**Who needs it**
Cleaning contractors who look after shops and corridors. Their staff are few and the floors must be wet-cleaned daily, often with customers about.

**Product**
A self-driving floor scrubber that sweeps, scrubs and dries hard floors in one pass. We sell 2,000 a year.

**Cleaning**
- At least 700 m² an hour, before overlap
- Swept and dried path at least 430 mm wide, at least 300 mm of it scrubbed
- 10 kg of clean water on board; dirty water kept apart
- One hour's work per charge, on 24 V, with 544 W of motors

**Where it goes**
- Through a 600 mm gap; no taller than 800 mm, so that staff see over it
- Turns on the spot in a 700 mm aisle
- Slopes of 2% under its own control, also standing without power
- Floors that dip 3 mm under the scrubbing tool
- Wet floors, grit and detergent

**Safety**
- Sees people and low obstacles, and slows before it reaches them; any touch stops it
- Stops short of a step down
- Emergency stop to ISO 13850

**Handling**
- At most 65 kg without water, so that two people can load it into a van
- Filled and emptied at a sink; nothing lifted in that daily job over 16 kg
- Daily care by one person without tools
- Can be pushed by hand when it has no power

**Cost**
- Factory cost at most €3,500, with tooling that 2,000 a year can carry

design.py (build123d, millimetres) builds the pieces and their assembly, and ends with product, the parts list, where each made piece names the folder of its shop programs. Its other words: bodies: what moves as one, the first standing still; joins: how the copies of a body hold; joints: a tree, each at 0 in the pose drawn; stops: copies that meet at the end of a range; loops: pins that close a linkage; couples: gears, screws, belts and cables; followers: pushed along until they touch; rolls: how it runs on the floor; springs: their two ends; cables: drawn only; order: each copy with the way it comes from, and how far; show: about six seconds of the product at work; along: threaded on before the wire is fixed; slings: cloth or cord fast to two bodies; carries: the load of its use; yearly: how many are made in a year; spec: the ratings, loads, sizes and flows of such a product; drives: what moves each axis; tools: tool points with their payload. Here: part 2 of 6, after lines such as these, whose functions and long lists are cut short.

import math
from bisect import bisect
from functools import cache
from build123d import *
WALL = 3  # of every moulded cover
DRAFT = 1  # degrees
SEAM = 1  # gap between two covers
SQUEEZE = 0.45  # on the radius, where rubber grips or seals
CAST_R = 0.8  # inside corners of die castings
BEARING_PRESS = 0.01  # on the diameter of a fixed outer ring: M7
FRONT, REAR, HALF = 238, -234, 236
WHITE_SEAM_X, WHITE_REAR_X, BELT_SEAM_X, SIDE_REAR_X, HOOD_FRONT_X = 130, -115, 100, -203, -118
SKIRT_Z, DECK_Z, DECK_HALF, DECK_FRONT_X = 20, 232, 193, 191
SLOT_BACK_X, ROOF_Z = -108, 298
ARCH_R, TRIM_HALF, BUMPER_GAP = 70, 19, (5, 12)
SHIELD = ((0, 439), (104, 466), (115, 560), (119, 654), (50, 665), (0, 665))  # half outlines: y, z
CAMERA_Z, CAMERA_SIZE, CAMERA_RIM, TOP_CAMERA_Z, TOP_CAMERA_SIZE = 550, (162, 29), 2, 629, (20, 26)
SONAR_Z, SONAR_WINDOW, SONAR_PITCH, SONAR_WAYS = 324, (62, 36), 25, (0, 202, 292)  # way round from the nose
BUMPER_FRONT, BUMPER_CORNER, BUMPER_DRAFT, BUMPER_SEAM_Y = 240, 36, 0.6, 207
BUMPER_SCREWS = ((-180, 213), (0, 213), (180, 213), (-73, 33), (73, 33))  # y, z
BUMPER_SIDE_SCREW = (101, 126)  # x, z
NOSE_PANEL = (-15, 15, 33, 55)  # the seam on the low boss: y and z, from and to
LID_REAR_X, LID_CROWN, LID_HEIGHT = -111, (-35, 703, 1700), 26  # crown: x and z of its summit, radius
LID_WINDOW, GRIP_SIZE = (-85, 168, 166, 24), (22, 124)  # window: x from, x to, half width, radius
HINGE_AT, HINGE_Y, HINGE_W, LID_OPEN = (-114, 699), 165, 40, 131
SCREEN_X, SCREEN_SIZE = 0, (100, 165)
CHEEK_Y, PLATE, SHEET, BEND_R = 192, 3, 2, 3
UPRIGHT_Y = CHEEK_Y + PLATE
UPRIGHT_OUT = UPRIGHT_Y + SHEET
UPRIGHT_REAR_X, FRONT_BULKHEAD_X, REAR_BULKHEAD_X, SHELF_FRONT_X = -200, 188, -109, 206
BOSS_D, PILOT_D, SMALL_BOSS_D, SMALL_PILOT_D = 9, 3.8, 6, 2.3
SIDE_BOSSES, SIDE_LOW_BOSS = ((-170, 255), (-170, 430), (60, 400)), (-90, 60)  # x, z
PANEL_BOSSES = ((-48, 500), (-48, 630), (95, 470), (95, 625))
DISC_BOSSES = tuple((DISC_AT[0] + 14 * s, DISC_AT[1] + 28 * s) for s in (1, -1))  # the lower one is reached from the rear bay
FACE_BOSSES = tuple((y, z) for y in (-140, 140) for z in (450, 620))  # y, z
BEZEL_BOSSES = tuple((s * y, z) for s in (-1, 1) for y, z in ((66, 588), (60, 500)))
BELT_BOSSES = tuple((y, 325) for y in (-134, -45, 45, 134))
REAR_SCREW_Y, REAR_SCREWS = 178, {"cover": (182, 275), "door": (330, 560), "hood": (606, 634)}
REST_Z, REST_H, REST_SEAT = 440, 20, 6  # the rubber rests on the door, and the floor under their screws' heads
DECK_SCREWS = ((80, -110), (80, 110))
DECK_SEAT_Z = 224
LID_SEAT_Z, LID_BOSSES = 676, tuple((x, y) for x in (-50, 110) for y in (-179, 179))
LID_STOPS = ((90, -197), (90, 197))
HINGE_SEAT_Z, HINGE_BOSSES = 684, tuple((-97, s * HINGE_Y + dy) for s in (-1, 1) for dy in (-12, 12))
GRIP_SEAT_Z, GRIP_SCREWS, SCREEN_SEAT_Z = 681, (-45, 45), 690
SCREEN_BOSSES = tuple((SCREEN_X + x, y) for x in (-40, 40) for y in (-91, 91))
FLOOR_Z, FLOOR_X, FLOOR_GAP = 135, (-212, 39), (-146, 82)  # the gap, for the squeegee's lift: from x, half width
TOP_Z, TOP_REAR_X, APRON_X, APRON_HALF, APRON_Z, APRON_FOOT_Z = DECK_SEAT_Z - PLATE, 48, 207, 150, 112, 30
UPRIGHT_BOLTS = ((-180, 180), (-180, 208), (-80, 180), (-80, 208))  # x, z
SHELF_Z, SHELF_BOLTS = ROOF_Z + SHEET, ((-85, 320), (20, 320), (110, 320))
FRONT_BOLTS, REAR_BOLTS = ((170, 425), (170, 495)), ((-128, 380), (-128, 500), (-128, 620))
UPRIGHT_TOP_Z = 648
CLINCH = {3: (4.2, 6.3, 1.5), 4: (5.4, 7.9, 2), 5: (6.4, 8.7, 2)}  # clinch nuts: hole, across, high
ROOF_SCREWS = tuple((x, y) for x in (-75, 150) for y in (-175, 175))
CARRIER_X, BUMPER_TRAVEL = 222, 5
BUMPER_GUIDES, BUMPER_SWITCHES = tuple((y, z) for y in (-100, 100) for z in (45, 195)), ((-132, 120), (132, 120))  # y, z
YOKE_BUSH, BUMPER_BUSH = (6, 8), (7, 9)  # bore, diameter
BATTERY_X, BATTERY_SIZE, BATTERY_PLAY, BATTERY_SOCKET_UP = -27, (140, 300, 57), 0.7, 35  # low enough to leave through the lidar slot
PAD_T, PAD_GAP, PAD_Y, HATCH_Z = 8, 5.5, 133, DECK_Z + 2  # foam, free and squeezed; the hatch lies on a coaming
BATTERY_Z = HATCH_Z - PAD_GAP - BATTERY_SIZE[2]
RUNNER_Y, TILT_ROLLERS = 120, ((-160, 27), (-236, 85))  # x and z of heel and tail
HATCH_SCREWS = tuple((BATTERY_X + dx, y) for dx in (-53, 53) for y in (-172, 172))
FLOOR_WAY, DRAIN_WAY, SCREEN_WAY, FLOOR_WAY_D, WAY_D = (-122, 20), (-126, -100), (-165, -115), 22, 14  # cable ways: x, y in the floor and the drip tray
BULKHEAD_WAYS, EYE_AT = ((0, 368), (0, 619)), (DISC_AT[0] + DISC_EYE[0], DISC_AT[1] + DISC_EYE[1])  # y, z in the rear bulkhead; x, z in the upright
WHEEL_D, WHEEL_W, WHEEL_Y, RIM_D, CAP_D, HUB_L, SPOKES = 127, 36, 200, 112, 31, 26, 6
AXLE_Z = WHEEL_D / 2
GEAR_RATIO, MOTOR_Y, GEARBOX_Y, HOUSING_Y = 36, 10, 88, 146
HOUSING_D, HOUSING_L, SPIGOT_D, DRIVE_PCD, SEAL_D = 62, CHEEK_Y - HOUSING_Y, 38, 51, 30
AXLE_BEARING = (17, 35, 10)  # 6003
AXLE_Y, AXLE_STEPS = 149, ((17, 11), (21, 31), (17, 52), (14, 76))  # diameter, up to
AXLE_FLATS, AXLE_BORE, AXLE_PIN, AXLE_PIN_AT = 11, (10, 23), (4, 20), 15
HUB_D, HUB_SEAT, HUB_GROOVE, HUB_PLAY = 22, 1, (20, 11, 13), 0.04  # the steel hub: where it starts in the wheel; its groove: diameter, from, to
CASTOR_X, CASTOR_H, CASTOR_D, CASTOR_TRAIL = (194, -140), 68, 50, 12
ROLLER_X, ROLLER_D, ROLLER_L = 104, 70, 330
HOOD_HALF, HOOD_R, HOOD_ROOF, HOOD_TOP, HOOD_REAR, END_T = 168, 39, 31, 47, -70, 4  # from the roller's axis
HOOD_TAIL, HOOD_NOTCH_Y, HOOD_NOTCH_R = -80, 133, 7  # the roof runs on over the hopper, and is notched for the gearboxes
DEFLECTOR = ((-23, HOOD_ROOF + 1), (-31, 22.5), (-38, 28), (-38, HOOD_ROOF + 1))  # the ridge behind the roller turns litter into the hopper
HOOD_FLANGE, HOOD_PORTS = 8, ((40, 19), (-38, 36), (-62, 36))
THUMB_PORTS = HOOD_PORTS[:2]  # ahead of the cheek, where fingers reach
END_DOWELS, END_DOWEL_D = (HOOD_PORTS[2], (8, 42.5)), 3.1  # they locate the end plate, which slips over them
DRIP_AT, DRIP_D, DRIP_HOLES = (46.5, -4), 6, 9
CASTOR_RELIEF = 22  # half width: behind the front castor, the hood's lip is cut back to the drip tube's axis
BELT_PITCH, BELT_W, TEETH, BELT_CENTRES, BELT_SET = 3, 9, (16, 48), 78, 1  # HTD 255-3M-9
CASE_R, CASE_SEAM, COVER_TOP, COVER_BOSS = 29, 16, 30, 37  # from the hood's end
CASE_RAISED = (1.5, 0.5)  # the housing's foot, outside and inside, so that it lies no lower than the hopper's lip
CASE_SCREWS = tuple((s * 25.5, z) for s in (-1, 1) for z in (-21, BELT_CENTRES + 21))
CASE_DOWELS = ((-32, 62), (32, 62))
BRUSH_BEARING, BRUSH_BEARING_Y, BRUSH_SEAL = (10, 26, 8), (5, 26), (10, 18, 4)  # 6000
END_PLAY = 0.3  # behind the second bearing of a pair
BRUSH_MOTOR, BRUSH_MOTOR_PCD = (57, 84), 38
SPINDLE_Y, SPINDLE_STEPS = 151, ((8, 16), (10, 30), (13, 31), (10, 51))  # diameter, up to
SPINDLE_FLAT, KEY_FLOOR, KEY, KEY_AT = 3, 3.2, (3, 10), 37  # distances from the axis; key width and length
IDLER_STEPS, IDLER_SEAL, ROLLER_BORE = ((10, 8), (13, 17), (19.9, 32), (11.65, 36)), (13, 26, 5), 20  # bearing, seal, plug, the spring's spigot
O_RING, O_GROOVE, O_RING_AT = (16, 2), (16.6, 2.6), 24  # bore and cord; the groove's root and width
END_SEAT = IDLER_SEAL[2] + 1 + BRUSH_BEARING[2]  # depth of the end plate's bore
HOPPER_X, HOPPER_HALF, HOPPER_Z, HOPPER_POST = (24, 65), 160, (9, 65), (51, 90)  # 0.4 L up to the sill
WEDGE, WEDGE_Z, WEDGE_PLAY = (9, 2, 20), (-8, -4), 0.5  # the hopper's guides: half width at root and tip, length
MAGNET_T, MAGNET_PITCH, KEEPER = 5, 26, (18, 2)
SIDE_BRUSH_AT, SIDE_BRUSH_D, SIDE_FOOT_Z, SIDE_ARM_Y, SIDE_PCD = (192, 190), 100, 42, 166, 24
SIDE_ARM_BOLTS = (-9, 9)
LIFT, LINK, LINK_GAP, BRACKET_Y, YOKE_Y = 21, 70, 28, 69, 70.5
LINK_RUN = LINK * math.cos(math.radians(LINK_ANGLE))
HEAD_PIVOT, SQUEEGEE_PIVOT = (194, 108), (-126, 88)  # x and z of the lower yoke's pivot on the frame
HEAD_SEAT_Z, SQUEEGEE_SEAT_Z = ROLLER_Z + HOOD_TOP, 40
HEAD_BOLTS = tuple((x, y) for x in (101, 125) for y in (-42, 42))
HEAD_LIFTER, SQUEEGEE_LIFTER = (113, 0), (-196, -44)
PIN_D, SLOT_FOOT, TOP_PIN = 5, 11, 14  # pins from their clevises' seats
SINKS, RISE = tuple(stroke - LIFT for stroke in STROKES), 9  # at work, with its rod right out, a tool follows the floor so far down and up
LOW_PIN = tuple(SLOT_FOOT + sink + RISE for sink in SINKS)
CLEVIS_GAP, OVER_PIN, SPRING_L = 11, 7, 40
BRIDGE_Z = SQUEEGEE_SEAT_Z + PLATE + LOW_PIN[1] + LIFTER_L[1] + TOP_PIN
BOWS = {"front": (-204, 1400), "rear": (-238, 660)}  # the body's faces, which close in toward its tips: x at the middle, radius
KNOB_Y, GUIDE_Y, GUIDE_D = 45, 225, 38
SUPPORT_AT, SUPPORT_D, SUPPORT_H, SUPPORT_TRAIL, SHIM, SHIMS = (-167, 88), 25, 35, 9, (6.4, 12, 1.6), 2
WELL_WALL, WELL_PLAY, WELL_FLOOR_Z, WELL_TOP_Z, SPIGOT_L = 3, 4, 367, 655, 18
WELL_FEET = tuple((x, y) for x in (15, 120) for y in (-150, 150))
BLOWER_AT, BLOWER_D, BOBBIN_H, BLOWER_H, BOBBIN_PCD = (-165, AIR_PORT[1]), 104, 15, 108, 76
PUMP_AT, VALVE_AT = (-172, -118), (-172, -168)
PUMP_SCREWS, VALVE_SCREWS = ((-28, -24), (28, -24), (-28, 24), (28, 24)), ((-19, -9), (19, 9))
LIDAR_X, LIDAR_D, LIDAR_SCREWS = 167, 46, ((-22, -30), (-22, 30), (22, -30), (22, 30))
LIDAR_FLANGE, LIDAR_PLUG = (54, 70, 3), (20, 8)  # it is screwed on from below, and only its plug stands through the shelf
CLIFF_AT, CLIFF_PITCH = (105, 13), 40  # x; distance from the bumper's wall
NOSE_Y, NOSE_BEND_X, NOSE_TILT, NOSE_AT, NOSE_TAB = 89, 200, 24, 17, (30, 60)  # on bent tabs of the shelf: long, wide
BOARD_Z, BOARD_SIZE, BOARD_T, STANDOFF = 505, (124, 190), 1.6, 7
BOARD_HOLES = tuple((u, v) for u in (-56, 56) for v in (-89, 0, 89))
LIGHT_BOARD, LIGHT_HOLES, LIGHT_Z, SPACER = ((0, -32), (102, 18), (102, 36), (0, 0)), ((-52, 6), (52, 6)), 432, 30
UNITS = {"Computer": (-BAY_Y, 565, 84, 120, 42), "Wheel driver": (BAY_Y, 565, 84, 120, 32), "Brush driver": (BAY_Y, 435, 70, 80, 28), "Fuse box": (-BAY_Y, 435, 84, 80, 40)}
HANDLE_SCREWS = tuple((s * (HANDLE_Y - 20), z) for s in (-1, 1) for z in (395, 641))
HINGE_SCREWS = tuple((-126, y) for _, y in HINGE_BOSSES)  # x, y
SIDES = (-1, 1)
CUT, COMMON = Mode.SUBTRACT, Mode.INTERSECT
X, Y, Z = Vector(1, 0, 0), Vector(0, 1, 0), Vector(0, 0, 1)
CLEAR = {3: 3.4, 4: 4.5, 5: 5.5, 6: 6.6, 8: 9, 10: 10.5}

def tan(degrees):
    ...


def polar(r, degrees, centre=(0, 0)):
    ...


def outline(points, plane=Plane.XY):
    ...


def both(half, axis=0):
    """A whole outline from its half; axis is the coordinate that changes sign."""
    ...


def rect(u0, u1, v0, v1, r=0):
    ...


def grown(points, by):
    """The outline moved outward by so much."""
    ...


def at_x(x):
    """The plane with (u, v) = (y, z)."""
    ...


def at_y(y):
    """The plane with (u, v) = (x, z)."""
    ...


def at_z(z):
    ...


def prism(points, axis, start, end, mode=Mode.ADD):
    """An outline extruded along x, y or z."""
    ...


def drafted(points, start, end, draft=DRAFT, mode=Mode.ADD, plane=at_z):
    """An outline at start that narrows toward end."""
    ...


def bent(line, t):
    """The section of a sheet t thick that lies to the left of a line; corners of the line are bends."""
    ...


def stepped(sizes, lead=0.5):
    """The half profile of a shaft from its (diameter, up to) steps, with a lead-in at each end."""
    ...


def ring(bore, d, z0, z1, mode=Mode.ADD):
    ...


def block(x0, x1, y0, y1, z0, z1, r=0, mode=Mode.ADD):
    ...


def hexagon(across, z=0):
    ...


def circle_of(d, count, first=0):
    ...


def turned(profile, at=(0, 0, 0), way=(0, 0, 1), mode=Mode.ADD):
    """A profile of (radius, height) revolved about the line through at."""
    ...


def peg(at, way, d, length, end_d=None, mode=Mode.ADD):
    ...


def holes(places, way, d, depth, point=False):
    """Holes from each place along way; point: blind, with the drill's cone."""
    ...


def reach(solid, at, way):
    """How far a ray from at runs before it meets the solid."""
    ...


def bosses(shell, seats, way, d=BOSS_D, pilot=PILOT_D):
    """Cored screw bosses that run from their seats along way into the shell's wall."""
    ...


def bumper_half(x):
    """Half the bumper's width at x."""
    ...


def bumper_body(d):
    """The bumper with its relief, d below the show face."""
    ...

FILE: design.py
def make_bumper(side_holes=True):
    with BuildPart() as bumper:
        add(bumper_body(0))
        add(bumper_body(WALL), mode=CUT)
        prism(both([(0, DECK_HALF + 7), (DECK_FRONT_X + BUMPER_TRAVEL + 3, DECK_HALF + 2, 3)], 1), "z", 200, 250, CUT)
        prism([(ARCH_R, 0), (ARCH_R, AXLE_Z + ARCH_R, ARCH_R), (-20, AXLE_Z + ARCH_R), (-20, 0)], "y", -250, 250, CUT)
        for y, z in BUMPER_SCREWS:  # sunk seats that bear on the carrier
            depth = reach(bumper_body(0), (CARRIER_X, y, z), (1, 0, 0))
            peg((CARRIER_X, y, z), (1, 0, 0), 12.5, depth - WALL / 2, 12.5 + 2 * depth * tan(DRAFT))
            peg((CARRIER_X + WALL, y, z), (1, 0, 0), 8.2, depth, 8.2 + 2 * depth * tan(DRAFT), CUT)
            peg((CARRIER_X, y, z), (1, 0, 0), CLEAR[4], WALL, mode=CUT)
        seam = rect(*NOSE_PANEL, 2)
        with BuildPart(mode=CUT):
            drafted(grown(seam, 1.5), BUMPER_FRONT + 6, BUMPER_FRONT + 5.2, 10, plane=at_x)
            drafted(seam, BUMPER_FRONT + 6, BUMPER_FRONT + 5.2, -10, CUT, at_x)
        for side in SIDES:  # the seams at its corners
            with BuildPart(mode=CUT):
                block(0, 260, side * BUMPER_SEAM_Y - SEAM / 2, side * BUMPER_SEAM_Y + SEAM / 2, 0, 250)
                add(bumper_body(SEAM / 2), mode=CUT)
        if side_holes:
            holes([(BUMPER_SIDE_SCREW[0], -250, BUMPER_SIDE_SCREW[1])], (0, 1, 0), CLEAR[4], 500)
    return bumper.part


def battery_plan(by):
    l, w, _ = BATTERY_SIZE
    return grown(rect(BATTERY_X - l / 2, BATTERY_X + l / 2, -w / 2, w / 2, 8), by)


def make_deck():
    """The floor and back wall of the lidar slot."""
    x = SLOT_BACK_X
    with BuildPart() as deck:
        prism([(DECK_FRONT_X, DECK_Z), (x + 1.2, DECK_Z, 4), (x, ROOF_Z - 0.5), (x - WALL, ROOF_Z - 0.5), (x - WALL + 1.2, DECK_Z - WALL, 7), (DECK_FRONT_X, DECK_Z - WALL)], "y", -HALF, HALF)
        loft([outline(rect(x - 10, DECK_FRONT_X, -w, w, 4), at_z(z)) for w, z in ((DECK_HALF, DECK_Z - WALL - 1), (DECK_HALF - 1.4, ROOF_Z + 1))], ruled=True, mode=COMMON)
        for at in DECK_SCREWS:
            peg((*at, DECK_SEAT_Z), (0, 0, 1), 14, DECK_Z - DECK_SEAT_Z - 1, 14.4)
            peg((*at, DECK_SEAT_Z + WALL), (0, 0, 1), 9, 6, 9.4, CUT)
            peg((*at, DECK_SEAT_Z), (0, 0, 1), CLEAR[4], WALL, mode=CUT)
        drafted(battery_plan(4.5), DECK_Z, HATCH_Z)  # the coaming keeps splashes out
        for at in HATCH_SCREWS:
            peg((*at, DECK_SEAT_Z), Z, 10, DECK_Z - DECK_SEAT_Z - 1, 10.3)
            peg((*at, DECK_Z), Z, 10, HATCH_Z - DECK_Z, 9.8)
            peg((*at, DECK_SEAT_Z), Z, CLEAR[4] + 0.3, HATCH_Z - DECK_SEAT_Z, CLEAR[4], CUT)
        drafted(battery_plan(2), HATCH_Z, DECK_Z - WALL, -DRAFT, CUT)
    return deck.part


def crown(below):
    """All that lies under the lid's curved top, lowered by so much."""
    x, z, r = LID_CROWN
    with BuildPart() as under:
        with BuildSketch(at_y(-250)):
            with BuildLine():
                ThreePointArc(*[(x + u, z - r + math.sqrt((r - below) ** 2 - u * u)) for u in (-300, 0, 300)])
                Polyline((x + 300, z - r + math.sqrt((r - below) ** 2 - 300**2)), (x + 300, 600), (x - 300, 600), (x - 300, z - r + math.sqrt((r - below) ** 2 - 300**2)))
            make_face()
        extrude(amount=-500)
    return under.part


def crown_z(x):
    return LID_CROWN[1] - LID_CROWN[2] + math.sqrt(LID_CROWN[2] ** 2 - (x - LID_CROWN[0]) ** 2)


def lid_body(d):
    plan = [(LID_REAR_X - 30, 214.5), (60, 218, 500), (220, 188, 40)]
    with BuildPart() as body:
        drafted(grown(both(plan, 1), 0.4 - d), 640, 720)
        add(crown(d), mode=COMMON)
        fillet([e for e in body.faces().sort_by(Axis.Z)[-1].edges() if e.center().X > LID_REAR_X - 20], LID_HEIGHT - 2 - d)
        prism([(LID_REAR_X + d, 710), (LID_REAR_X - 1 + d, 640), (-200, 640), (-200, 710)], "y", -250, 250, CUT)
    return body.part


def make_lid_rim():
    """The blue frame of the lid."""
    x0, x1, w, r = LID_WINDOW
    with BuildPart() as rim:
        add(lid_body(0))
        add(lid_body(WALL), mode=CUT)
        add(crown(LID_HEIGHT), mode=CUT)
        prism(both([(SHIELD[3][0] + 2, 640), (SHIELD[3][0] + 2, SHIELD[3][1] + SEAM), (SHIELD[4][0], SHIELD[4][1] + SEAM + 0.5)]), "x", 190, FRONT, CUT)
        shell = rim.part
        for x, y in HINGE_BOSSES:  # ribs lead the hinges' torque into the rim
            drafted(rect(x - 7.5, LID_BOSSES[0][0] if abs(y) > w else x0 - 1.5, y - 1, y + 1), crown_z(x) - WALL / 2, HINGE_SEAT_Z, 0.6)
        bosses(shell, [(x, y, LID_SEAT_Z) for x, y in LID_BOSSES] + [(x, y, HINGE_SEAT_Z) for x, y in HINGE_BOSSES] + [(x, y, WELL_TOP_Z) for x, y in LID_STOPS], (0, 0, 1))
        add(lid_body(0), mode=COMMON)
        prism(rect(x0, x1, -w, w, r), "z", 660, 710, CUT)
        for side in SIDES:
            drafted(rect(-125, LID_REAR_X + 5.5, side * HINGE_Y - HINGE_W / 2 - 1.5, side * HINGE_Y + HINGE_W / 2 + 1.5), 710, 660, mode=CUT)
    return rim.part


def make_lid_panel():
    """The dark middle of the lid, with a seat for the grip and a window for the screen."""
    x0, x1, w, r = LID_WINDOW
    plan, foot = grown(rect(x0, x1, -w, w, r), -0.3), LID_SEAT_Z - WALL
    bay = lambda d: rect(x1 - GRIP_SIZE[0] - 2 - d, x1 + 10, -GRIP_SIZE[1] / 2 - 2 - d, GRIP_SIZE[1] / 2 + 2 + d)
    with BuildPart() as room:
        drafted(grown(plan, -WALL), foot, 710)
        add(crown(WALL), mode=COMMON)
        drafted(bay(WALL), GRIP_SEAT_Z - WALL, 712, -DRAFT, CUT)
    with BuildPart() as panel:
        drafted(plan, foot, 710)
        add(crown(0), mode=COMMON)
        drafted(bay(0), GRIP_SEAT_Z, 712, -DRAFT, CUT)
        for x, y in LID_BOSSES:
            prism(rect(x - 12, x + 12, *sorted((y + math.copysign(8, y), math.copysign(w - 2, y)))), "z", foot, LID_SEAT_Z)
        add(room.part, mode=CUT)
        bosses(panel.part, [(x, y, SCREEN_SEAT_Z) for x, y in SCREEN_BOSSES], (0, 0, 1), SMALL_BOSS_D, SMALL_PILOT_D)
        holes([(x, y, foot) for x, y in LID_BOSSES], (0, 0, 1), CLEAR[5], WALL)
        holes([(x1 - GRIP_SIZE[0] / 2 - 1, y, GRIP_SEAT_Z - WALL) for y in GRIP_SCREWS], (0, 0, 1), CLEAR[3], WALL)
        prism(grown(rect(SCREEN_X - SCREEN_SIZE[0] / 2, SCREEN_X + SCREEN_SIZE[0] / 2, -SCREEN_SIZE[1] / 2, SCREEN_SIZE[1] / 2, 4), 0.3), "z", 680, 710, CUT)
    return panel.part


def make_lid_grip():
    """The pale bar at the front of the lid."""
    plan = rect(-GRIP_SIZE[0] / 2, GRIP_SIZE[0] / 2, -GRIP_SIZE[1] / 2, GRIP_SIZE[1] / 2, 3)
    with BuildPart() as grip:
        drafted(plan, 0, 13)
        fillet(grip.faces().sort_by(Axis.Z)[-1].edges(), 2)
        drafted(grown(plan, -2), 0, 11, mode=CUT)
        bosses(grip.part, [(0, y, 0) for y in GRIP_SCREWS], (0, 0, 1), SMALL_BOSS_D, SMALL_PILOT_D)
    return grip.part


# ================================================================ frame: laser-cut and bent steel
def through_y(points, d):
    holes([(x, -HALF, z) for x, z in points], Y, d, 2 * HALF)


def through_x(points, d):
    holes([(REAR, y, z) for y, z in points], X, d, FRONT - REAR)


def through_z(points, d):
    holes([(x, y, -50) for x, y in points], Z, d, 750)


def pivots(lower, tool=False):
    """x and z of a pair of yokes' pivots: on the frame, or on the tool that hangs from them."""
    return [(lower[0] - LINK_RUN * tool, lower[1] - LIFT / 2 * tool + k * LINK_GAP) for k in (0, 1)]


def make_cheek():
    """A side of the base frame."""
    with BuildPart() as cheek:
        prism([(-194, 84, 5), (-150, 84, 10), (-112, 28, 10), (45, 28, 8), (45, 172, 12), (APRON_X - 3, 172, 8), (APRON_X - 3, DECK_SEAT_Z, 2), (-194, DECK_SEAT_Z, 5)], "y", 0, PLATE)
        through_y([(0, AXLE_Z)], SPIGOT_D + 0.2)
        prism(rect(-9, 9, 0, AXLE_Z), "y", 0, PLATE, CUT)  # the axle goes in from below
        through_y([(x, AXLE_Z + z) for x, z in circle_of(DRIVE_PCD, 4, 45)], CLEAR[6])
        through_y(UPRIGHT_BOLTS, CLINCH[5][0])
        through_y([SIDE_LOW_BOSS], CLEAR[5])
        through_y(pivots(SQUEEGEE_PIVOT), 14)  # for the driver
    return cheek.part


def bobbin_places():
    return [(BLOWER_AT[0] + x, BLOWER_AT[1] + y) for x, y in circle_of(BOBBIN_PCD, 3, 90)]


def shifted(points, by):
    return [(x + by[0], y + by[1]) for x, y in points]


def make_floor_plate():
    """Ties the cheeks together, and carries blower and pump; a lip stiffens its front."""
    with BuildPart() as plate:
        prism(bent([(FLOOR_X[0], FLOOR_Z), (FLOOR_X[1], FLOOR_Z), (FLOOR_X[1], FLOOR_Z + 25)], PLATE), "y", -CHEEK_Y, CHEEK_Y)
        prism(rect(REAR, FLOOR_GAP[0], -FLOOR_GAP[1], FLOOR_GAP[1], 6), "z", 0, 200, CUT)
        through_z(bobbin_places(), CLEAR[4])
        through_z(shifted(PUMP_SCREWS, PUMP_AT) + shifted(VALVE_SCREWS, VALVE_AT), CLINCH[4][0])
        through_z([FLOOR_WAY], FLOOR_WAY_D)
        through_z([DRAIN_WAY], WAY_D)
    return plate.part


def make_runner():
    """Carries the heel and the tail roller, over which the robot is laid on its back."""
    (heel, low), (tail, high) = TILT_ROLLERS
    with BuildPart() as runner:
        prism([(-106, FLOOR_Z), (-110, 76, 15), (heel + 6, low - 11, 10), (heel - 11, low - 11, 10), (heel - 11, high - 13, 15), (tail - 11, high - 11, 10), (tail - 11, high + 11, 10),
               (FLOOR_X[0] + 4, high + 24, 10), (FLOOR_X[0] + 4, FLOOR_Z)], "y", 0, PLATE)
        through_y(TILT_ROLLERS, 5.1)
        through_y(pivots(SQUEEGEE_PIVOT), 14)  # for the driver
    return runner.part


def side_arm_bolts():
    return [(SIDE_BRUSH_AT[0] + dx, side * (SIDE_ARM_Y + 17)) for side in SIDES for dx in SIDE_ARM_BOLTS]


def make_top_plate():
    """The roof of the front block, with the apron that guides the bumper. Its two legs are welded to the sides of the front hanger."""
    relief = APRON_HALF + 5
    with BuildPart() as plate:
        prism(both([(TOP_REAR_X, CHEEK_Y), (APRON_X + 3, CHEEK_Y, 3), (APRON_X + 3, relief, 2), (APRON_X - 12, relief, 2), (APRON_X - 12, APRON_HALF, 2), (APRON_X - 8, APRON_HALF)], 1), "z", TOP_Z, DECK_SEAT_Z)
        prism(bent([(APRON_X, APRON_FOOT_Z), (APRON_X, DECK_SEAT_Z), (APRON_X - 8, DECK_SEAT_Z)], PLATE), "y", -APRON_HALF, APRON_HALF)
        prism(both([(BRACKET_Y, 0), (BRACKET_Y, APRON_Z, 2), (0, APRON_Z)]), "x", APRON_X - PLATE, APRON_X, CUT)
        for side in SIDES:
            prism([(side * 116, APRON_FOOT_Z), (side * APRON_HALF, APRON_FOOT_Z), (side * APRON_HALF, 95)], "x", APRON_X - PLATE, APRON_X, CUT)
        through_x(BUMPER_GUIDES, 5)
        through_x(BUMPER_SWITCHES, 12.2)
        through_z(side_arm_bolts(), CLEAR[5])
        through_z(DECK_SCREWS, CLINCH[4][0])
    return plate.part


def fork(seat_z, side_view, pins):
    """A U of plate whose cheeks carry the yokes' shoulder screws."""
    prism(bent([(-BRACKET_Y, 300), (-BRACKET_Y, seat_z), (BRACKET_Y, seat_z), (BRACKET_Y, 300)], PLATE), "x", REAR - 20, FRONT)
    prism(side_view, "y", -HALF, HALF, COMMON)
    through_y(pins, 5)


def make_front_hanger():
    x, back = CASTOR_X[0], APRON_X - PLATE
    with BuildPart() as hanger:
        fork(CASTOR_H, [(x - 18, 0), (x + 18, 0), (x + 18, 88, 5), (back, 100, 5), (back, 185), (x - 14, 185, 8), (x - 14, 96, 5), (x - 18, 88, 5)], pivots(HEAD_PIVOT))
        through_z([(x, 0)], CLEAR[10])
    return hanger.part


def make_rear_hanger():
    x = CASTOR_X[1]
    with BuildPart() as hanger:
        fork(CASTOR_H, [(x - 18, 0), (x + 28, 0), (x + 28, 86, 10), (x + 55, FLOOR_Z), (x, FLOOR_Z), (x, 92, 6), (x - 18, 86, 4)], pivots(SQUEEGEE_PIVOT))
        through_z([(x, 0)], CLEAR[10])
    return hanger.part


def make_lift_bridge():
    """Holds the squeegee's actuator from above."""
    x, y = SQUEEGEE_LIFTER
    with BuildPart() as bridge:
        prism(bent([(FLOOR_GAP[0] + 9, FLOOR_Z + PLATE), (FLOOR_GAP[0] + 9, BRIDGE_Z + PLATE), (x - 12, BRIDGE_Z + PLATE)], PLATE), "y", y - 42, y + 18)
    return bridge.part


def clevis(pin, top, slot):
    half = CLEVIS_GAP / 2 + SHEET
    with BuildPart() as ears:
        prism(bent([(-half, top), (-half, 0), (half, 0), (half, top)], SHEET), "x", -10, 10)
        prism(rect(-PIN_D / 2 - 0.1, PIN_D / 2 + 0.1, pin - slot - PIN_D / 2 - 0.1, pin + PIN_D / 2 + 0.1, PIN_D / 2 + 0.1), "y", -half, half, CUT)
    return ears.part


def make_top_clevis():
    return clevis(TOP_PIN, TOP_PIN + 6, 0)


def float_clevis(k):
    """At work the pin stands free in the slot, so that weight and spring bear on the floor; the slot's top end stops the tool from sinking further."""
    return clevis(LOW_PIN[k], LOW_PIN[k] + OVER_PIN, SINKS[k] + RISE)


def make_float_clevis():
    return float_clevis(0)


def make_squeegee_clevis():
    return float_clevis(1)


def make_yoke():
    """A parallel link, from its pivot on the frame along x."""
    y, web = YOKE_Y + PLATE, 17
    with BuildPart() as yoke:
        prism(bent([(y, -8), (y, web), (-y, web), (-y, -8)], PLATE), "x", -8, LINK + 8)
        prism([(-8, -8, 8), (LINK + 8, -8, 8), (LINK + 8, 8, 8), (LINK / 2 + 10, 8, 1.5), (LINK / 2 + 10, 20), (LINK / 2 - 10, 20), (LINK / 2 - 10, 8, 1.5), (-8, 8, 8)], "y", -HALF, HALF, COMMON)
        through_y([(0, 0), (LINK, 0)], YOKE_BUSH[1])
    return yoke.part


def make_head_bracket():
    (x, _), (_, top) = pins = pivots(HEAD_PIVOT, True)
    with BuildPart() as bracket:
        fork(HEAD_SEAT_Z, [(92, 0), (x + 10, 0), (x + 10, top + 10, 9), (x - 10, top + 10, 9), (92, HEAD_SEAT_Z + 18, 6)], pins)
        through_z(HEAD_BOLTS, CLEAR[5])
    return bracket.part


def on_arc(face, r, degrees):
    """A point about the centre of one of the squeegee's faces; positive angles lie to the left."""
    return polar(r, 180 - degrees, (sum(BOWS[face]), 0))


def bow_angle(face, y):
    return math.degrees(math.asin(y / BOWS[face][1]))


def on_bow(face, y, out=0):
    """The point of a face at y, or so far outside the body."""
    return on_arc(face, BOWS[face][1] + (out if face == "rear" else -out), bow_angle(face, y))


def mid_bow(y):
    """Halfway between the faces."""
    return sum(on_bow(face, y)[0] for face in BOWS) / 2, y


def make_squeegee_carrier():
    (x, _), (_, top) = pins = pivots(SQUEEGEE_PIVOT, True)
    port, (u, v) = mid_bow(0)[0], SUPPORT_AT
    arm = [(x + 9, 20, 0), (u + 12, 44, 10), (u + 12, v + 12, 11), (u - 12, v + 12, 11), (u - 12, BRACKET_Y - 10, 2), (x + 9, BRACKET_Y - 10, 0)]  # clear of the rear castor's sweep
    with BuildPart() as carrier:
        fork(SQUEEGEE_SEAT_Z, [(port - 12, 0), (x + 12, 0), (x + 12, top + 10, 9), (x - 11, top + 10, 9), (x - 11, SQUEEGEE_SEAT_Z + 19, 6), (port - 12, SQUEEGEE_SEAT_Z + 17, 5)], pins)
        prism(rect(port - 60, port + 17, -17, 17, 17), "z", 0, 60, CUT)
        for side in SIDES:
            prism([(a, side * b, r) for a, b, r in arm], "z", SQUEEGEE_SEAT_Z, SQUEEGEE_SEAT_Z + PLATE)
        through_z([at for side in SIDES for at in (mid_bow(side * KNOB_Y), (u, side * v))], CLEAR[6])
    return carrier.part


def make_side_brush_arm():
    """Hangs a side brush's motor from the top plate. x is measured from the brush."""
    y = SIDE_BRUSH_AT[1]
    with BuildPart() as arm:
        prism(bent([(CHEEK_Y - 1, TOP_Z), (SIDE_ARM_Y, TOP_Z), (SIDE_ARM_Y, SIDE_FOOT_Z), (y + 18, SIDE_FOOT_Z)], PLATE), "x", -17, 17)
        prism([(-17, 0), (17, 0), (17, y + 18, 12), (-17, y + 18, 12)], "z", 0, 300, COMMON)
        holes([(0, y, 0)], Z, 12.2, 60)
        holes([(u, y + v, 0) for u, v in circle_of(SIDE_PCD, 2)], Z, CLEAR[3], 60)
        holes([(dx, SIDE_ARM_Y + 17, 200) for dx in SIDE_ARM_BOLTS], Z, CLINCH[5][0], 30)
    return arm.part


def bumper_side_frame(side, x, z, inset=0):
    """On the bumper's flank: z points out of it."""
    normal = Vector(math.sin(math.radians(BUMPER_DRAFT)), side * math.cos(math.radians(BUMPER_DRAFT)))
    return Plane(Vector(x, side * bumper_half(x), z) - normal * inset, normal.cross(Z), normal)


def make_bumper_carrier():
    """The sprung plate behind the bumper; its arms reach the side screws."""
    x, z = BUMPER_SIDE_SCREW
    half = [(x - 12, bumper_half(x - 12) - WALL), (187, bumper_half(187) - WALL), (CARRIER_X, 196)]
    with BuildPart() as carrier:
        prism(bent([(u, -v) for u, v in half] + half[::-1], SHEET), "z", 24, TOP_Z - 1)
        prism(both([(0, 84), (60, 84, 8), (60, 24, 4), (114, 24, 6), (114, 98, 10), (150, z - 10, 10), (250, z - 10), (250, z + 10), (188, z + 10, 3), (188, TOP_Z - 1, 4), (0, TOP_Z - 1)]), "x", 0, FRONT, COMMON)
        prism(rect(-70, 70, 120, 190, 12), "x", 200, FRONT, CUT)
        through_x(BUMPER_GUIDES, BUMPER_BUSH[1])
        through_x(BUMPER_SCREWS, CLINCH[4][0])
        for side in SIDES:
            frame = bumper_side_frame(side, x, z)
            holes([frame.origin], -frame.z_dir, CLINCH[4][0], 10)
    return carrier.part


def make_battery_cradle():
    """Hangs between the cheeks; its walls and two tabs box the battery in."""
    x, y, top, foot = BATTERY_SIZE[0] / 2 + BATTERY_PLAY + SHEET, BATTERY_SIZE[1] / 2 + BATTERY_PLAY + SHEET, DECK_SEAT_Z - SHEET, BATTERY_Z - SHEET
    with BuildPart() as cradle:
        prism(bent([(-CHEEK_Y, top), (-y, top), (-y, foot), (y, foot), (y, top), (CHEEK_Y, top)], SHEET), "x", BATTERY_X - x + 8, BATTERY_X + x - 8)
        prism(bent([(BATTERY_X - x, foot + 22), (BATTERY_X - x, foot), (BATTERY_X + x, foot), (BATTERY_X + x, foot + 22)], SHEET), "y", -45, 45)
        through_z(HATCH_SCREWS, CLINCH[4][0])
    return cradle.part


def make_battery_hatch():
    """Shuts the deck's opening, and holds the battery down by two pads."""
    x, y = BATTERY_SIZE[0] / 2 + 5, HATCH_SCREWS[-1][1] + 10
    with BuildPart() as hatch:
        block(BATTERY_X - x, BATTERY_X + x, -y, y, HATCH_Z, HATCH_Z + SHEET, 8)
        through_z(HATCH_SCREWS, CLEAR[4])
    return hatch.part


PAD_OUTLINE = rect(-55, 55, -12.5, 12.5, 5)


def make_battery_pad():
    with BuildPart() as pad:
        prism(PAD_OUTLINE, "z", 0, PAD_T)
    return pad.part


FLANGE_NUTS = (*(z for pair in REAR_SCREWS.values() for z in pair), REST_Z)


@cache
def make_upright_left():
    x, y = UPRIGHT_REAR_X, UPRIGHT_OUT
    with BuildPart() as upright:
        prism([(x + 8, 165), (-65, 165, 8), (-65, DECK_SEAT_Z - 2, 5), (-112, DECK_SEAT_Z - 2, 6), (-112, SHELF_Z + SHEET, 6), (165, SHELF_Z + SHEET, 5), (165, 375, 10), (FRONT_BULKHEAD_X - 4, 405, 10),
               (FRONT_BULKHEAD_X - 4, 515, 10), (120, UPRIGHT_TOP_Z, 10), (x + 8, UPRIGHT_TOP_Z)], "y", UPRIGHT_Y, y)
        prism(bent([(x + 8, y), (x, y), (x, REAR_SCREW_Y - 12)], SHEET), "z", 165, UPRIGHT_TOP_Z)
        prism(rect(-35, 75, 430, 612, 20), "y", 0, HALF, CUT)
        through_y(UPRIGHT_BOLTS + SHELF_BOLTS + FRONT_BOLTS + REAR_BOLTS + SIDE_BOSSES + PANEL_BOSSES + DISC_BOSSES, CLEAR[5])
        through_y([EYE_AT], WAY_D)
        through_x([(REAR_SCREW_Y, z) for z in FLANGE_NUTS], CLINCH[4][0])
    return upright.part


def make_upright_right():
    return mirror(make_upright_left(), Plane.XZ)


def nose_frame(side, up=0):
    """The underside of a tab of the shelf, or so far above it; the drop sensor looks along -z."""
    along, normal = (Vector(u, 0, v) for u, v in (polar(1, NOSE_TILT), polar(1, NOSE_TILT + 90)))
    return Plane(Vector(NOSE_BEND_X, side * NOSE_Y, SHELF_Z) + along * NOSE_AT + normal * up, Y, normal)


def nose_screws(up):
    return [nose_frame(side, up).location * Pos(s * CLIFF_PITCH / 2, 0, 0) for side in SIDES for s in SIDES]


def make_shelf():
    """Carries the tank well and the lidar over the slot, and the drop sensors of the nose on two tabs."""
    z, y, x = SHELF_Z, UPRIGHT_Y, SHELF_FRONT_X
    root, (length, width), half = x - 10, NOSE_TAB, 145
    near, far = NOSE_Y - width / 2, NOSE_Y + width / 2
    with BuildPart() as shelf:
        prism(bent([(-y, z + 34), (-y, z), (y, z), (y, z + 34)], SHEET), "x", SLOT_BACK_X + 2, 162)
        prism(both([(162, y - 9), (x - 22, y - 18), (root - 1, half), (root, half)], 1), "z", z, z + SHEET)
        for y0, y1 in ((-half, -far - 4), (4 - near, near - 4), (far + 4, half)):
            prism(bent([(root, z), (x, z), (x, z + 40)], SHEET), "y", y0, y1)
        for side in SIDES:
            prism(bent([(root, z), (NOSE_BEND_X, z), polar(length, NOSE_TILT, (NOSE_BEND_X, z))], SHEET), "y", *sorted((side * near, side * far)))
            extrude(outline(rect(-15.2, 15.2, -6.8, 6.8), nose_frame(side)), SHEET, mode=CUT)
        holes([place.position for place in nose_screws(0)], nose_frame(1).z_dir, CLINCH[3][0], SHEET)
        through_y(SHELF_BOLTS, CLINCH[5][0])
        through_x(BELT_BOSSES, CLEAR[5])
        through_x([(0, SONAR_Z)], WAY_D)
        through_z([(LIDAR_X, 0)], LIDAR_PLUG[0] + 2)
        through_z(shifted(LIDAR_SCREWS, (LIDAR_X, 0)), CLINCH[3][0])
        through_z(ROOF_SCREWS + WELL_FEET, CLINCH[4][0])
    return shelf.part


ROOF_OUTLINE = both([(SLOT_BACK_X + 2, UPRIGHT_Y), (BELT_SEAM_X + 2, UPRIGHT_Y), (BELT_SEAM_X + 2, 225.5), (228, 216, 54), (229.5, 0)], 1)
ROOF_HOLES = {9.5: WELL_FEET, CLEAR[4]: ROOF_SCREWS}
ROOF_WINDOWS = [rect(211, 225, side * NOSE_Y - 16, side * NOSE_Y + 16, 2) for side in SIDES]  # the drop sensors look through these
ROOF_WINDOWS += [grown(rect(LIDAR_X - LIDAR_FLANGE[0] / 2, LIDAR_X + LIDAR_FLANGE[0] / 2, -LIDAR_FLANGE[1] / 2, LIDAR_FLANGE[1] / 2, 4), SEAM)]


def make_slot_roof():
    """Closes the underside of the overhang."""
    with BuildPart() as roof:
        prism(ROOF_OUTLINE, "z", ROOF_Z, SHELF_Z)
        for d, places in ROOF_HOLES.items():
            through_z(places, d)
        for corners in ROOF_WINDOWS:
            prism(corners, "z", ROOF_Z, SHELF_Z, CUT)
    return roof.part


CAMERA_SCREWS, TOP_CAMERA_SCREWS = ((-45, CAMERA_Z), (45, CAMERA_Z)), ((-5, TOP_CAMERA_Z), (5, TOP_CAMERA_Z))
LIGHT_SCREWS = tuple((y, LIGHT_Z + z) for y, z in LIGHT_HOLES)

def make_front_bulkhead():
    """The rigid seat of both cameras, the bezel and the white face."""
    x, y = FRONT_BULKHEAD_X, UPRIGHT_Y
    with BuildPart() as bulkhead:
        prism(both([(y - 9, 398, 4), (y - 9, 520, 4), (160, 600, 20), (155, 640, 8)]), "x", x - SHEET, x)
        prism(bent([(x - 30, -y), (x, -y), (x, y), (x - 30, y)], SHEET), "z", 410, 510)
        for side in SIDES:
            prism(rect(*sorted((side * 88, side * 125)), 470, 600, 10), "x", 0, FRONT, CUT)
        through_y(FRONT_BOLTS, CLINCH[5][0])
        through_x(FACE_BOSSES + BEZEL_BOSSES, CLEAR[5])
        through_x(CAMERA_SCREWS, CLEAR[4])
        through_x(TOP_CAMERA_SCREWS + LIGHT_SCREWS, CLEAR[3])
    return bulkhead.part


def unit_screws(name):
    y, z, w, h, _ = UNITS[name]
    return [(y + u, z + s * (h / 2 + 6)) for s in SIDES for u in (-w / 2 + 10, w / 2 - 10)]


BOARD_SCREWS = tuple((u, BOARD_Z + v) for u, v in BOARD_HOLES)
UNIT_SCREWS = tuple(p for name in UNITS for p in unit_screws(name))
BULKHEAD_SCREWS = UNIT_SCREWS + HANDLE_SCREWS


def make_rear_bulkhead():
    """The dry wall between tank well and electronics; it carries the handle, and the lid's hinges on two tabs under the drip tray."""
    x, y, top, tab = REAR_BULKHEAD_X, UPRIGHT_Y, WELL_TOP_Z - WALL, HINGE_Y - 24
    with BuildPart() as bulkhead:
        prism(both([(y - 9, 348, 4), (y - 9, top - 10), (tab - 4, top - 10), (tab - 4, top - 1, 3)]), "x", x - PLATE, x)
        for side in SIDES:
            prism(bent([(x, top - 10), (x, top), (x - 28, top)], PLATE), "y", *sorted((side * tab, side * (y - 9))))
        through_z(HINGE_SCREWS, CLINCH[4][0])
        prism(bent([(x - 30, -y), (x, -y), (x, y), (x - 30, y)], PLATE), "z", 362, 638)
        through_y(REAR_BOLTS, CLINCH[5][0])
        through_x(BULKHEAD_SCREWS, CLINCH[4][0])
        through_x(BOARD_SCREWS, 4.2)  # clinch standoffs
        through_x(BULKHEAD_WAYS, WAY_D)
    return bulkhead.part


# ================================================================ wheels: each piece along its own z, which points outward
def make_axle_housing():
    """Both bearings go in from the gearbox's side."""
    r, length, seat = HOUSING_D / 2, HOUSING_L, AXLE_BEARING[1] / 2
    with BuildPart() as housing:
        turned([(seat + 0.5, 0), (r - 1, 0), (r, 1), (r, length), (SPIGOT_D / 2, length), (SPIGOT_D / 2, length + 4.5), (SPIGOT_D / 2 - 0.5, length + 5), (SEAL_D / 2 + 0.5, length + 5),
                (SEAL_D / 2, length + 4.5), (SEAL_D / 2, length - 2 + END_PLAY), (seat, length - 2 + END_PLAY), (seat, 0.5)])
        holes([(*p, length) for p in circle_of(DRIVE_PCD, 4, 45)], -Z, 6, 15, True)
        holes([(*p, 0) for p in circle_of(DRIVE_PCD, 4)], Z, 4, 14, True)
    return housing.part


def make_axle():
    """Its bore takes the gearbox's shaft and a cross pin."""
    (_, start), (_, end) = AXLE_STEPS[-2:]
    with BuildPart() as axle:
        turned(stepped(AXLE_STEPS))
        holes([(0, 0, 0)], Z, *AXLE_BORE)
        holes([(0, 0, end)], -Z, 6, 20, True)
        through_x([(0, AXLE_PIN_AT)], AXLE_PIN[0])
        for side in SIDES:
            block(*sorted((side * AXLE_FLATS / 2, side * 10)), -10, 10, start, end, mode=CUT)
    return axle.part


def hub_body(mode=Mode.ADD):
    (d, z0, z1), r = HUB_GROOVE, HUB_D / 2
    turned([(0, HUB_SEAT), (r, HUB_SEAT), (r, z0), (d / 2, z0), (d / 2, z1), (r, z1), (r, HUB_L), (0, HUB_L)], mode=mode)


def make_wheel_hub():
    """The knurled steel sleeve that the wheel is moulded onto. It takes the axle's flats, and the screw clamps it against the axle's shoulder."""
    with BuildPart() as hub:
        hub_body()
        with BuildPart(mode=CUT):
            peg((0, 0, 0), Z, AXLE_STEPS[-1][0] + HUB_PLAY, HUB_L)
            block(-(AXLE_FLATS + HUB_PLAY) / 2, (AXLE_FLATS + HUB_PLAY) / 2, -10, 10, 0, HUB_L, mode=COMMON)
    return hub.part


def make_wheel(hub_room=True):
    r, w, cap, boss = RIM_D / 2, WHEEL_W, CAP_D / 2, HUB_D / 2 + 3.3
    with BuildPart() as wheel:
        turned([(0, 2), (boss, 2), (boss + 0.3, 23), (cap + 2.8, 23), (cap + 3, 30), (r - 7, 27.5), (r - 6.8, 31.5), (r - 3.8, 31.5), (r - 3.2, 0), (r + 0.3, 0), (r - 0.3, w - 1), (r - 4, w - 1), (r - 9.6, w - 1.6), (r - 10, 31),
                (cap + 3, 33.5), (cap + 0.15, 33.5), (cap, HUB_L + 3), (cap, HUB_L), (0, HUB_L)])
        with BuildPart(mode=Mode.PRIVATE) as window:
            drafted([(24, -4, 2), (41.5, -15, 3), (44, 0, 25), (41.5, 15, 3), (24, 4, 2)], 26, w, -2)
        with BuildPart(mode=Mode.PRIVATE) as rib:
            loft([outline(rect(9, r - 2.5, -t, t), at_z(z)) for t, z in ((1.1, 4), (1.5, 32))], ruled=True)
            peg((0, 0, HUB_L - 1), Z, CAP_D + 3, 10, mode=CUT)
            turned(rect(cap + 1, r - 8.5, 30.4, w), mode=CUT)
        with PolarLocations(0, SPOKES, 10):
            add(window.part, mode=CUT)
        with PolarLocations(0, SPOKES, 10 + 180 / SPOKES):
            add(rib.part)
        if hub_room:
            hub_body(CUT)
    return wheel.part


def make_tyre():
    r, w, tread = RIM_D / 2, WHEEL_W, WHEEL_D / 2
    with BuildPart() as tyre:
        turned([(r + 0.3, 0), (tread - 0.4, 0, 3), (tread, w / 2), (tread - 0.4, w, 3), (r - 0.32, w)])
    return tyre.part


def make_hub_cap():
    r = CAP_D / 2
    with BuildPart() as cap:
        turned([(r - 2, 0), (r + SQUEEZE, 0), (r + SQUEEZE - 0.03, 3), (r + 0.1, 7.5), (r, 10.5, 2.5), (2, 12), (0, 12), (0, 10), (r - 2.2, 8.7, 1)])
    return cap.part


def make_wheel_motor():
    """42 mm brushless motor with its encoder cap."""
    length = GEARBOX_Y - MOTOR_Y
    with BuildPart() as motor:
        for z0, z1, corner in ((0, 14, 4), (14, length - 9, 8), (length - 9, length, 4)):
            block(-21, 21, -21, 21, z0, z1, corner)
        block(-27, -20, -7, 7, 2, 12, 1)  # socket
        ring(0, 22.6, 14, length - 9, CUT)
        ring(0, 5.1, 6, length, CUT)
    return motor.part


def make_wheel_rotor():
    with BuildPart() as rotor:
        turned(stepped(((5, 8.5), (22, 62), (5, 112)), 0.3))
    return rotor.part


def make_gearbox():
    length = HOUSING_Y - GEARBOX_Y
    with BuildPart() as case:
        turned([(2.6, 0), (21, 0), (21, length - 6), (30, length - 6), (30, length), (AXLE_BEARING[1] / 2 - 0.01, length), (AXLE_BEARING[1] / 2 - 0.01, length + 4), (15, length + 4), (15, length), (5.02, length),
                (5.02, length - 8), (16.1, length - 8), (16.1, 40.2), (2.6, 40.2)])
        holes([(*p, length - 6) for p in circle_of(DRIVE_PCD, 4)], Z, CLEAR[4], 6)
    return case.part


def make_gearbox_output():
    """Planet carrier and shaft; z = 0 is the housing's face."""
    with BuildPart() as output:
        turned([(0, -17.6), (16, -17.6), (16, -8.1), (5, -8.1), (5, 23.5), (4.5, 24), (0, 24)])
        through_x([(0, AXLE_Y + AXLE_PIN_AT - HOUSING_Y)], AXLE_PIN[0])
    return output.part


# ================================================================ brush head: the origin is on the roller's axis, y = 0 at the hood's middle, or for the end castings at the hood's end
def hood_section():
    r, roof, (dx, dz) = HOOD_R, HOOD_ROOF, DRIP_AT
    with BuildSketch(Plane.XZ) as hood:
        Circle(r + 3)
        Rectangle(2 * r + 6, r + 3, align=(Align.CENTER, Align.MAX), mode=CUT)
        add(outline([(-r - 4, 0), (0, 0), (0, roof), (-r - 4, roof)]), mode=CUT)
        add(outline([(HOOD_TAIL, roof, 1), (0, roof), (0, roof + 4), (HOOD_TAIL, roof + 4, 1)]))
        add(outline(DEFLECTOR))
        add(outline([(-14, 34), (14, 34), (14, HOOD_TOP - HOOD_FLANGE), (32, HOOD_TOP - HOOD_FLANGE, 1), (32, HOOD_TOP, 1), (-14, HOOD_TOP, 2)]))
        add(outline([(r, -11, 1), (r + 3, -11, 1), (r + 3, -8), (dx + 5, -8, 1), (dx + 5, dz + 5.5, 4), (r, dz + 5.5)]))  # the lip that carries the drip tube
        with Locations(*HOOD_PORTS):
            Circle(4.6)
        Circle(r, mode=CUT)
        with Locations(DRIP_AT):
            Circle(DRIP_D / 2 + 0.1, mode=CUT)
            Rectangle(4, 8, align=(Align.CENTER, Align.MAX), mode=CUT)
    return hood.sketch


def magnet_screws():
    return [(HOPPER_POST[0], side * HOPPER_POST[1] + dy) for side in SIDES for dy in (-MAGNET_PITCH / 2, MAGNET_PITCH / 2)]


def make_brush_hood():
    with BuildPart() as hood:
        extrude(hood_section(), HOOD_HALF, both=True)
        for side, ports in zip(SIDES, (THUMB_PORTS, HOOD_PORTS)):
            block(HOOD_TAIL - 20, HOOD_REAR, *sorted((side * HOOD_NOTCH_Y, side * HALF)), 0, HOOD_TOP, HOOD_NOTCH_R, CUT)
            holes([(x, side * HOOD_HALF, z) for x, z in ports], -side * Y, 4, 14, True)
        block(DRIP_AT[0], DRIP_AT[0] + 20, -CASTOR_RELIEF, CASTOR_RELIEF, -HOOD_R, DRIP_AT[1] + 7, HOOD_NOTCH_R, CUT)
        holes([(x, -HOOD_HALF, z) for x, z in END_DOWELS], Y, 3, 10, True)
        holes([(x - ROLLER_X, y, HOOD_TOP) for x, y in HEAD_BOLTS], -Z, 5, 10, True)
        holes([(x - ROLLER_X, y, HOOD_ROOF) for x, y in magnet_screws()], Z, 3, 4)
    return hood.part


END_OUTLINE = [(HOOD_REAR, -12, 4), (-40, -27, 10), (30, -27, 14), (HOOD_R + 0.5, -12, 6), (HOOD_R + 0.5, 8, 4), (47, 12, 3), (47, 26, 6), (30, HOOD_TOP, 8), (HOOD_REAR, HOOD_TOP - 1, 5)]


def obround(r, inside=False):
    return rect(-r, r, CASE_RAISED[inside] - r, BELT_CENTRES + r, r)


def lug(x, z, d, y0, y1):
    """A screw's or dowel's boss that runs into the belt's housing."""
    inward = (Vector(0, min(max(z, 0), BELT_CENTRES)) - Vector(x, z)).normalized()
    frame = lambda y: Plane((x, y, z), (inward.X, 0, inward.Y), Y)
    drafted(rect(-d / 2, d, -d / 2, d / 2, d / 2 - 0.5), y0, y1, 1.8, plane=frame)


def hopper_guide(way):
    """A wedge that stands in a groove of the hopper's end, and holds it fore and aft."""
    (root, tip, length), (z0, z1), x = WEDGE, WEDGE_Z, HOPPER_POST[0] - ROLLER_X
    loft([outline(rect(x - root, x + root, z0, z1), at_y(0)), outline(rect(x - tip, x + tip, z0 + 0.5, z1 - 0.5), at_y(length * way))], ruled=True)


def wedge_window(way, foot=WEDGE_Z[0] - 1):
    """The opening in the wedge, which a core draws downward."""
    with BuildPart(mode=Mode.PRIVATE) as core:
        drafted([(HOPPER_POST[0] - ROLLER_X + u, v * way, 1) for u, v in ((-5.5, 2), (5.5, 2), (1.5, 13), (-1.5, 13))], WEDGE_Z[1] + 1, foot, -DRAFT)
    return core.part


def floor_edges(piece, y):
    """The edges of the flat at y on which the bearing's boss stands."""
    return next(f for f in piece.faces().filter_by(Plane.XZ) if f.is_inside((0, y, 22))).edges()


def bearing_seat(y0, y1, d, cast):
    """Cored with stock, draft and a lead-in, then bored."""
    way = math.copysign(1, y1 - y0) * Y
    peg((0, y0, 0), way, d - 0.5 * cast, abs(y1 - y0), d - 0.9 * cast, CUT)
    peg((0, y0, 0), way, d + 1, 1, d - 1, CUT)


def make_belt_case(cast=False):
    """The hood's left end, with the inner half of the belt's housing."""
    with BuildPart() as case:
        drafted(END_OUTLINE, 0, END_T, 2, plane=at_y)
        drafted(obround(CASE_R + 0.5), 0, CASE_SEAM, 1.8, plane=at_y)
        for x, z in CASE_SCREWS + CASE_DOWELS:
            lug(x, z, 10, 0, CASE_SEAM)
        drafted(obround(CASE_R - 3.6, True), END_T, CASE_SEAM, -3, CUT, at_y)
        top = BRUSH_BEARING_Y[0] + BRUSH_BEARING[2]
        peg((0, 1, 0), Y, 34, top - 1, 33)
        fillet(floor_edges(case, END_T), CAST_R)
        hopper_guide(-1)
        bearing_seat(top, BRUSH_BEARING_Y[0], BRUSH_BEARING[1] - BEARING_PRESS, cast)
        bearing_seat(BRUSH_BEARING_Y[0], 0, BRUSH_SEAL[1], cast)
        for (x, z), r in (((0, 0), 12.6), *((at, CLEAR[4] / 2) for at in circle_of(BRUSH_MOTOR_PCD, 4, 45))):  # the motor slides to tension the belt
            z += BELT_CENTRES
            drafted(rect(x - r, x + r, z - r - BELT_SET, z + r + BELT_SET, r), 0, END_T, -3, CUT, at_y)
        if cast:
            for x, z in CASE_SCREWS + CASE_DOWELS:
                peg((x, CASE_SEAM, z), -Y, 2.7, 7.5, 2.3, CUT)
        else:
            add(wedge_window(-1), mode=CUT)
            holes([(x, 0, z) for x, z in HOOD_PORTS], Y, CLEAR[4], END_T)
            holes([(x, 0, z) for x, z in CASE_SCREWS], Y, 4, CASE_SEAM)
            holes([(x, 0, z) for x, z in CASE_DOWELS], Y, 3, CASE_SEAM)
    return case.part


def make_belt_cover(cast=False):
    y, floor = BRUSH_BEARING_Y[1], BRUSH_BEARING_Y[1] + BRUSH_BEARING[2] + END_PLAY
    with BuildPart() as cover:
        drafted(obround(CASE_R), CASE_SEAM, COVER_TOP, 1.8, plane=at_y)
        fillet(cover.faces().sort_by(Axis.Y)[-1].edges(), 2.5)
        for x, z in CASE_SCREWS:
            lug(x, z, 9, CASE_SEAM, COVER_TOP - 3)
        for x, z in CASE_DOWELS:
            lug(x, z, 9, CASE_SEAM, CASE_SEAM + 6)
        drafted(obround(CASE_R - 2.8, True), CASE_SEAM, COVER_TOP - 3, 3, CUT, at_y)
        peg((0, COVER_TOP - 3, 0), Y, 34, COVER_BOSS - COVER_TOP + 3, 32)
        peg((0, COVER_TOP - 3, 0), -Y, 34, COVER_TOP - 3 - y, 33.8)
        fillet(floor_edges(cover, COVER_TOP - 3), CAST_R)
        fillet(floor_edges(cover, COVER_TOP).filter_by(lambda e: e.is_closed), CAST_R)
        bearing_seat(y, floor, BRUSH_BEARING[1], cast)
        peg((0, floor, 0), Y, 21, 0.8, 20.8, CUT)
        if not cast:
            holes([(x, 0, z) for x, z in CASE_SCREWS], Y, CLEAR[4], COVER_TOP)
            holes([(x, 0, z) for x, z in CASE_DOWELS], Y, 3, COVER_TOP)
    return cover.part


def make_end_plate(cast=False):
    """Comes off the hood's right end by two thumb screws, to free the roller. Its bore holds the bearing and, on the wet side, a lip seal."""
    floor = -END_SEAT
    with BuildPart() as plate:
        drafted(END_OUTLINE, 0, -END_T, 2, plane=at_y)
        peg((0, 0, 0), -Y, 34, 3 - floor, 32.5)
        fillet(floor_edges(plate, -END_T).filter_by(lambda e: e.is_closed), CAST_R)
        hopper_guide(1)
        bearing_seat(0, floor, BRUSH_BEARING[1] - BEARING_PRESS, cast)
        peg((0, floor, 0), -Y, 21, 0.8, 20.8, CUT)
        if not cast:
            add(wedge_window(1), mode=CUT)
            holes([(x, 0, z) for x, z in THUMB_PORTS], -Y, CLEAR[4], END_T)
            holes([(x, 0, z) for x, z in END_DOWELS], -Y, END_DOWEL_D, END_T)
    return plate.part


def make_spindle():
    """From the dog's end along z: dog seat with two flats, seal and bearing, collar, pulley and bearing."""
    with BuildPart() as spindle:
        turned(stepped(SPINDLE_STEPS, 0.4))
        holes([(0, 0, 0)], Z, 4, 13, True)
        for side in SIDES:
            block(*sorted((side * SPINDLE_FLAT, side * 6)), -5, 5, 0, SPINDLE_STEPS[0][1], mode=CUT)
        prism(rect(-KEY[0] / 2, KEY[0] / 2, KEY_AT - KEY[1] / 2, KEY_AT + KEY[1] / 2, KEY[0] / 2), "x", KEY_FLOOR, 6, CUT)
    return spindle.part


def make_key():
    with BuildPart() as key:
        prism(rect(-KEY[0] / 2, KEY[0] / 2, -KEY[1] / 2, KEY[1] / 2, KEY[0] / 2), "x", KEY_FLOOR, KEY_FLOOR + KEY[0])
    return key.part


DOG = (12, 13.6, SPINDLE_STEPS[0][1])  # across the flats at tip and root, length


def make_drive_dog():
    """The blue tapered hexagon that turns the roller."""
    with BuildPart() as dog:
        loft([hexagon(DOG[0], -0.2), hexagon(DOG[1], DOG[2])], ruled=True)
        with BuildPart(mode=CUT):
            peg((0, 0, -0.2), Z, SPINDLE_STEPS[0][0] + 0.02, DOG[2] + 0.2, SPINDLE_STEPS[0][0] + 0.34)
            drafted(rect(-SPINDLE_FLAT - 0.17, SPINDLE_FLAT + 0.17, -6, 6), DOG[2], -0.2, 0.56, COMMON)
    return dog.part


def make_idler():
    """Slides in the roller's right end, where an O-ring grips, carries the spring, and runs in the end plate."""
    root, width = O_GROOVE
    with BuildPart() as idler:
        turned(stepped(IDLER_STEPS))
        ring(root, ROLLER_BORE, O_RING_AT - width / 2, O_RING_AT + width / 2, CUT)
    return idler.part


def pulley_r(teeth):
    """Over the teeth."""
    return round(teeth * BELT_PITCH / math.pi / 2 - 0.38, 2)
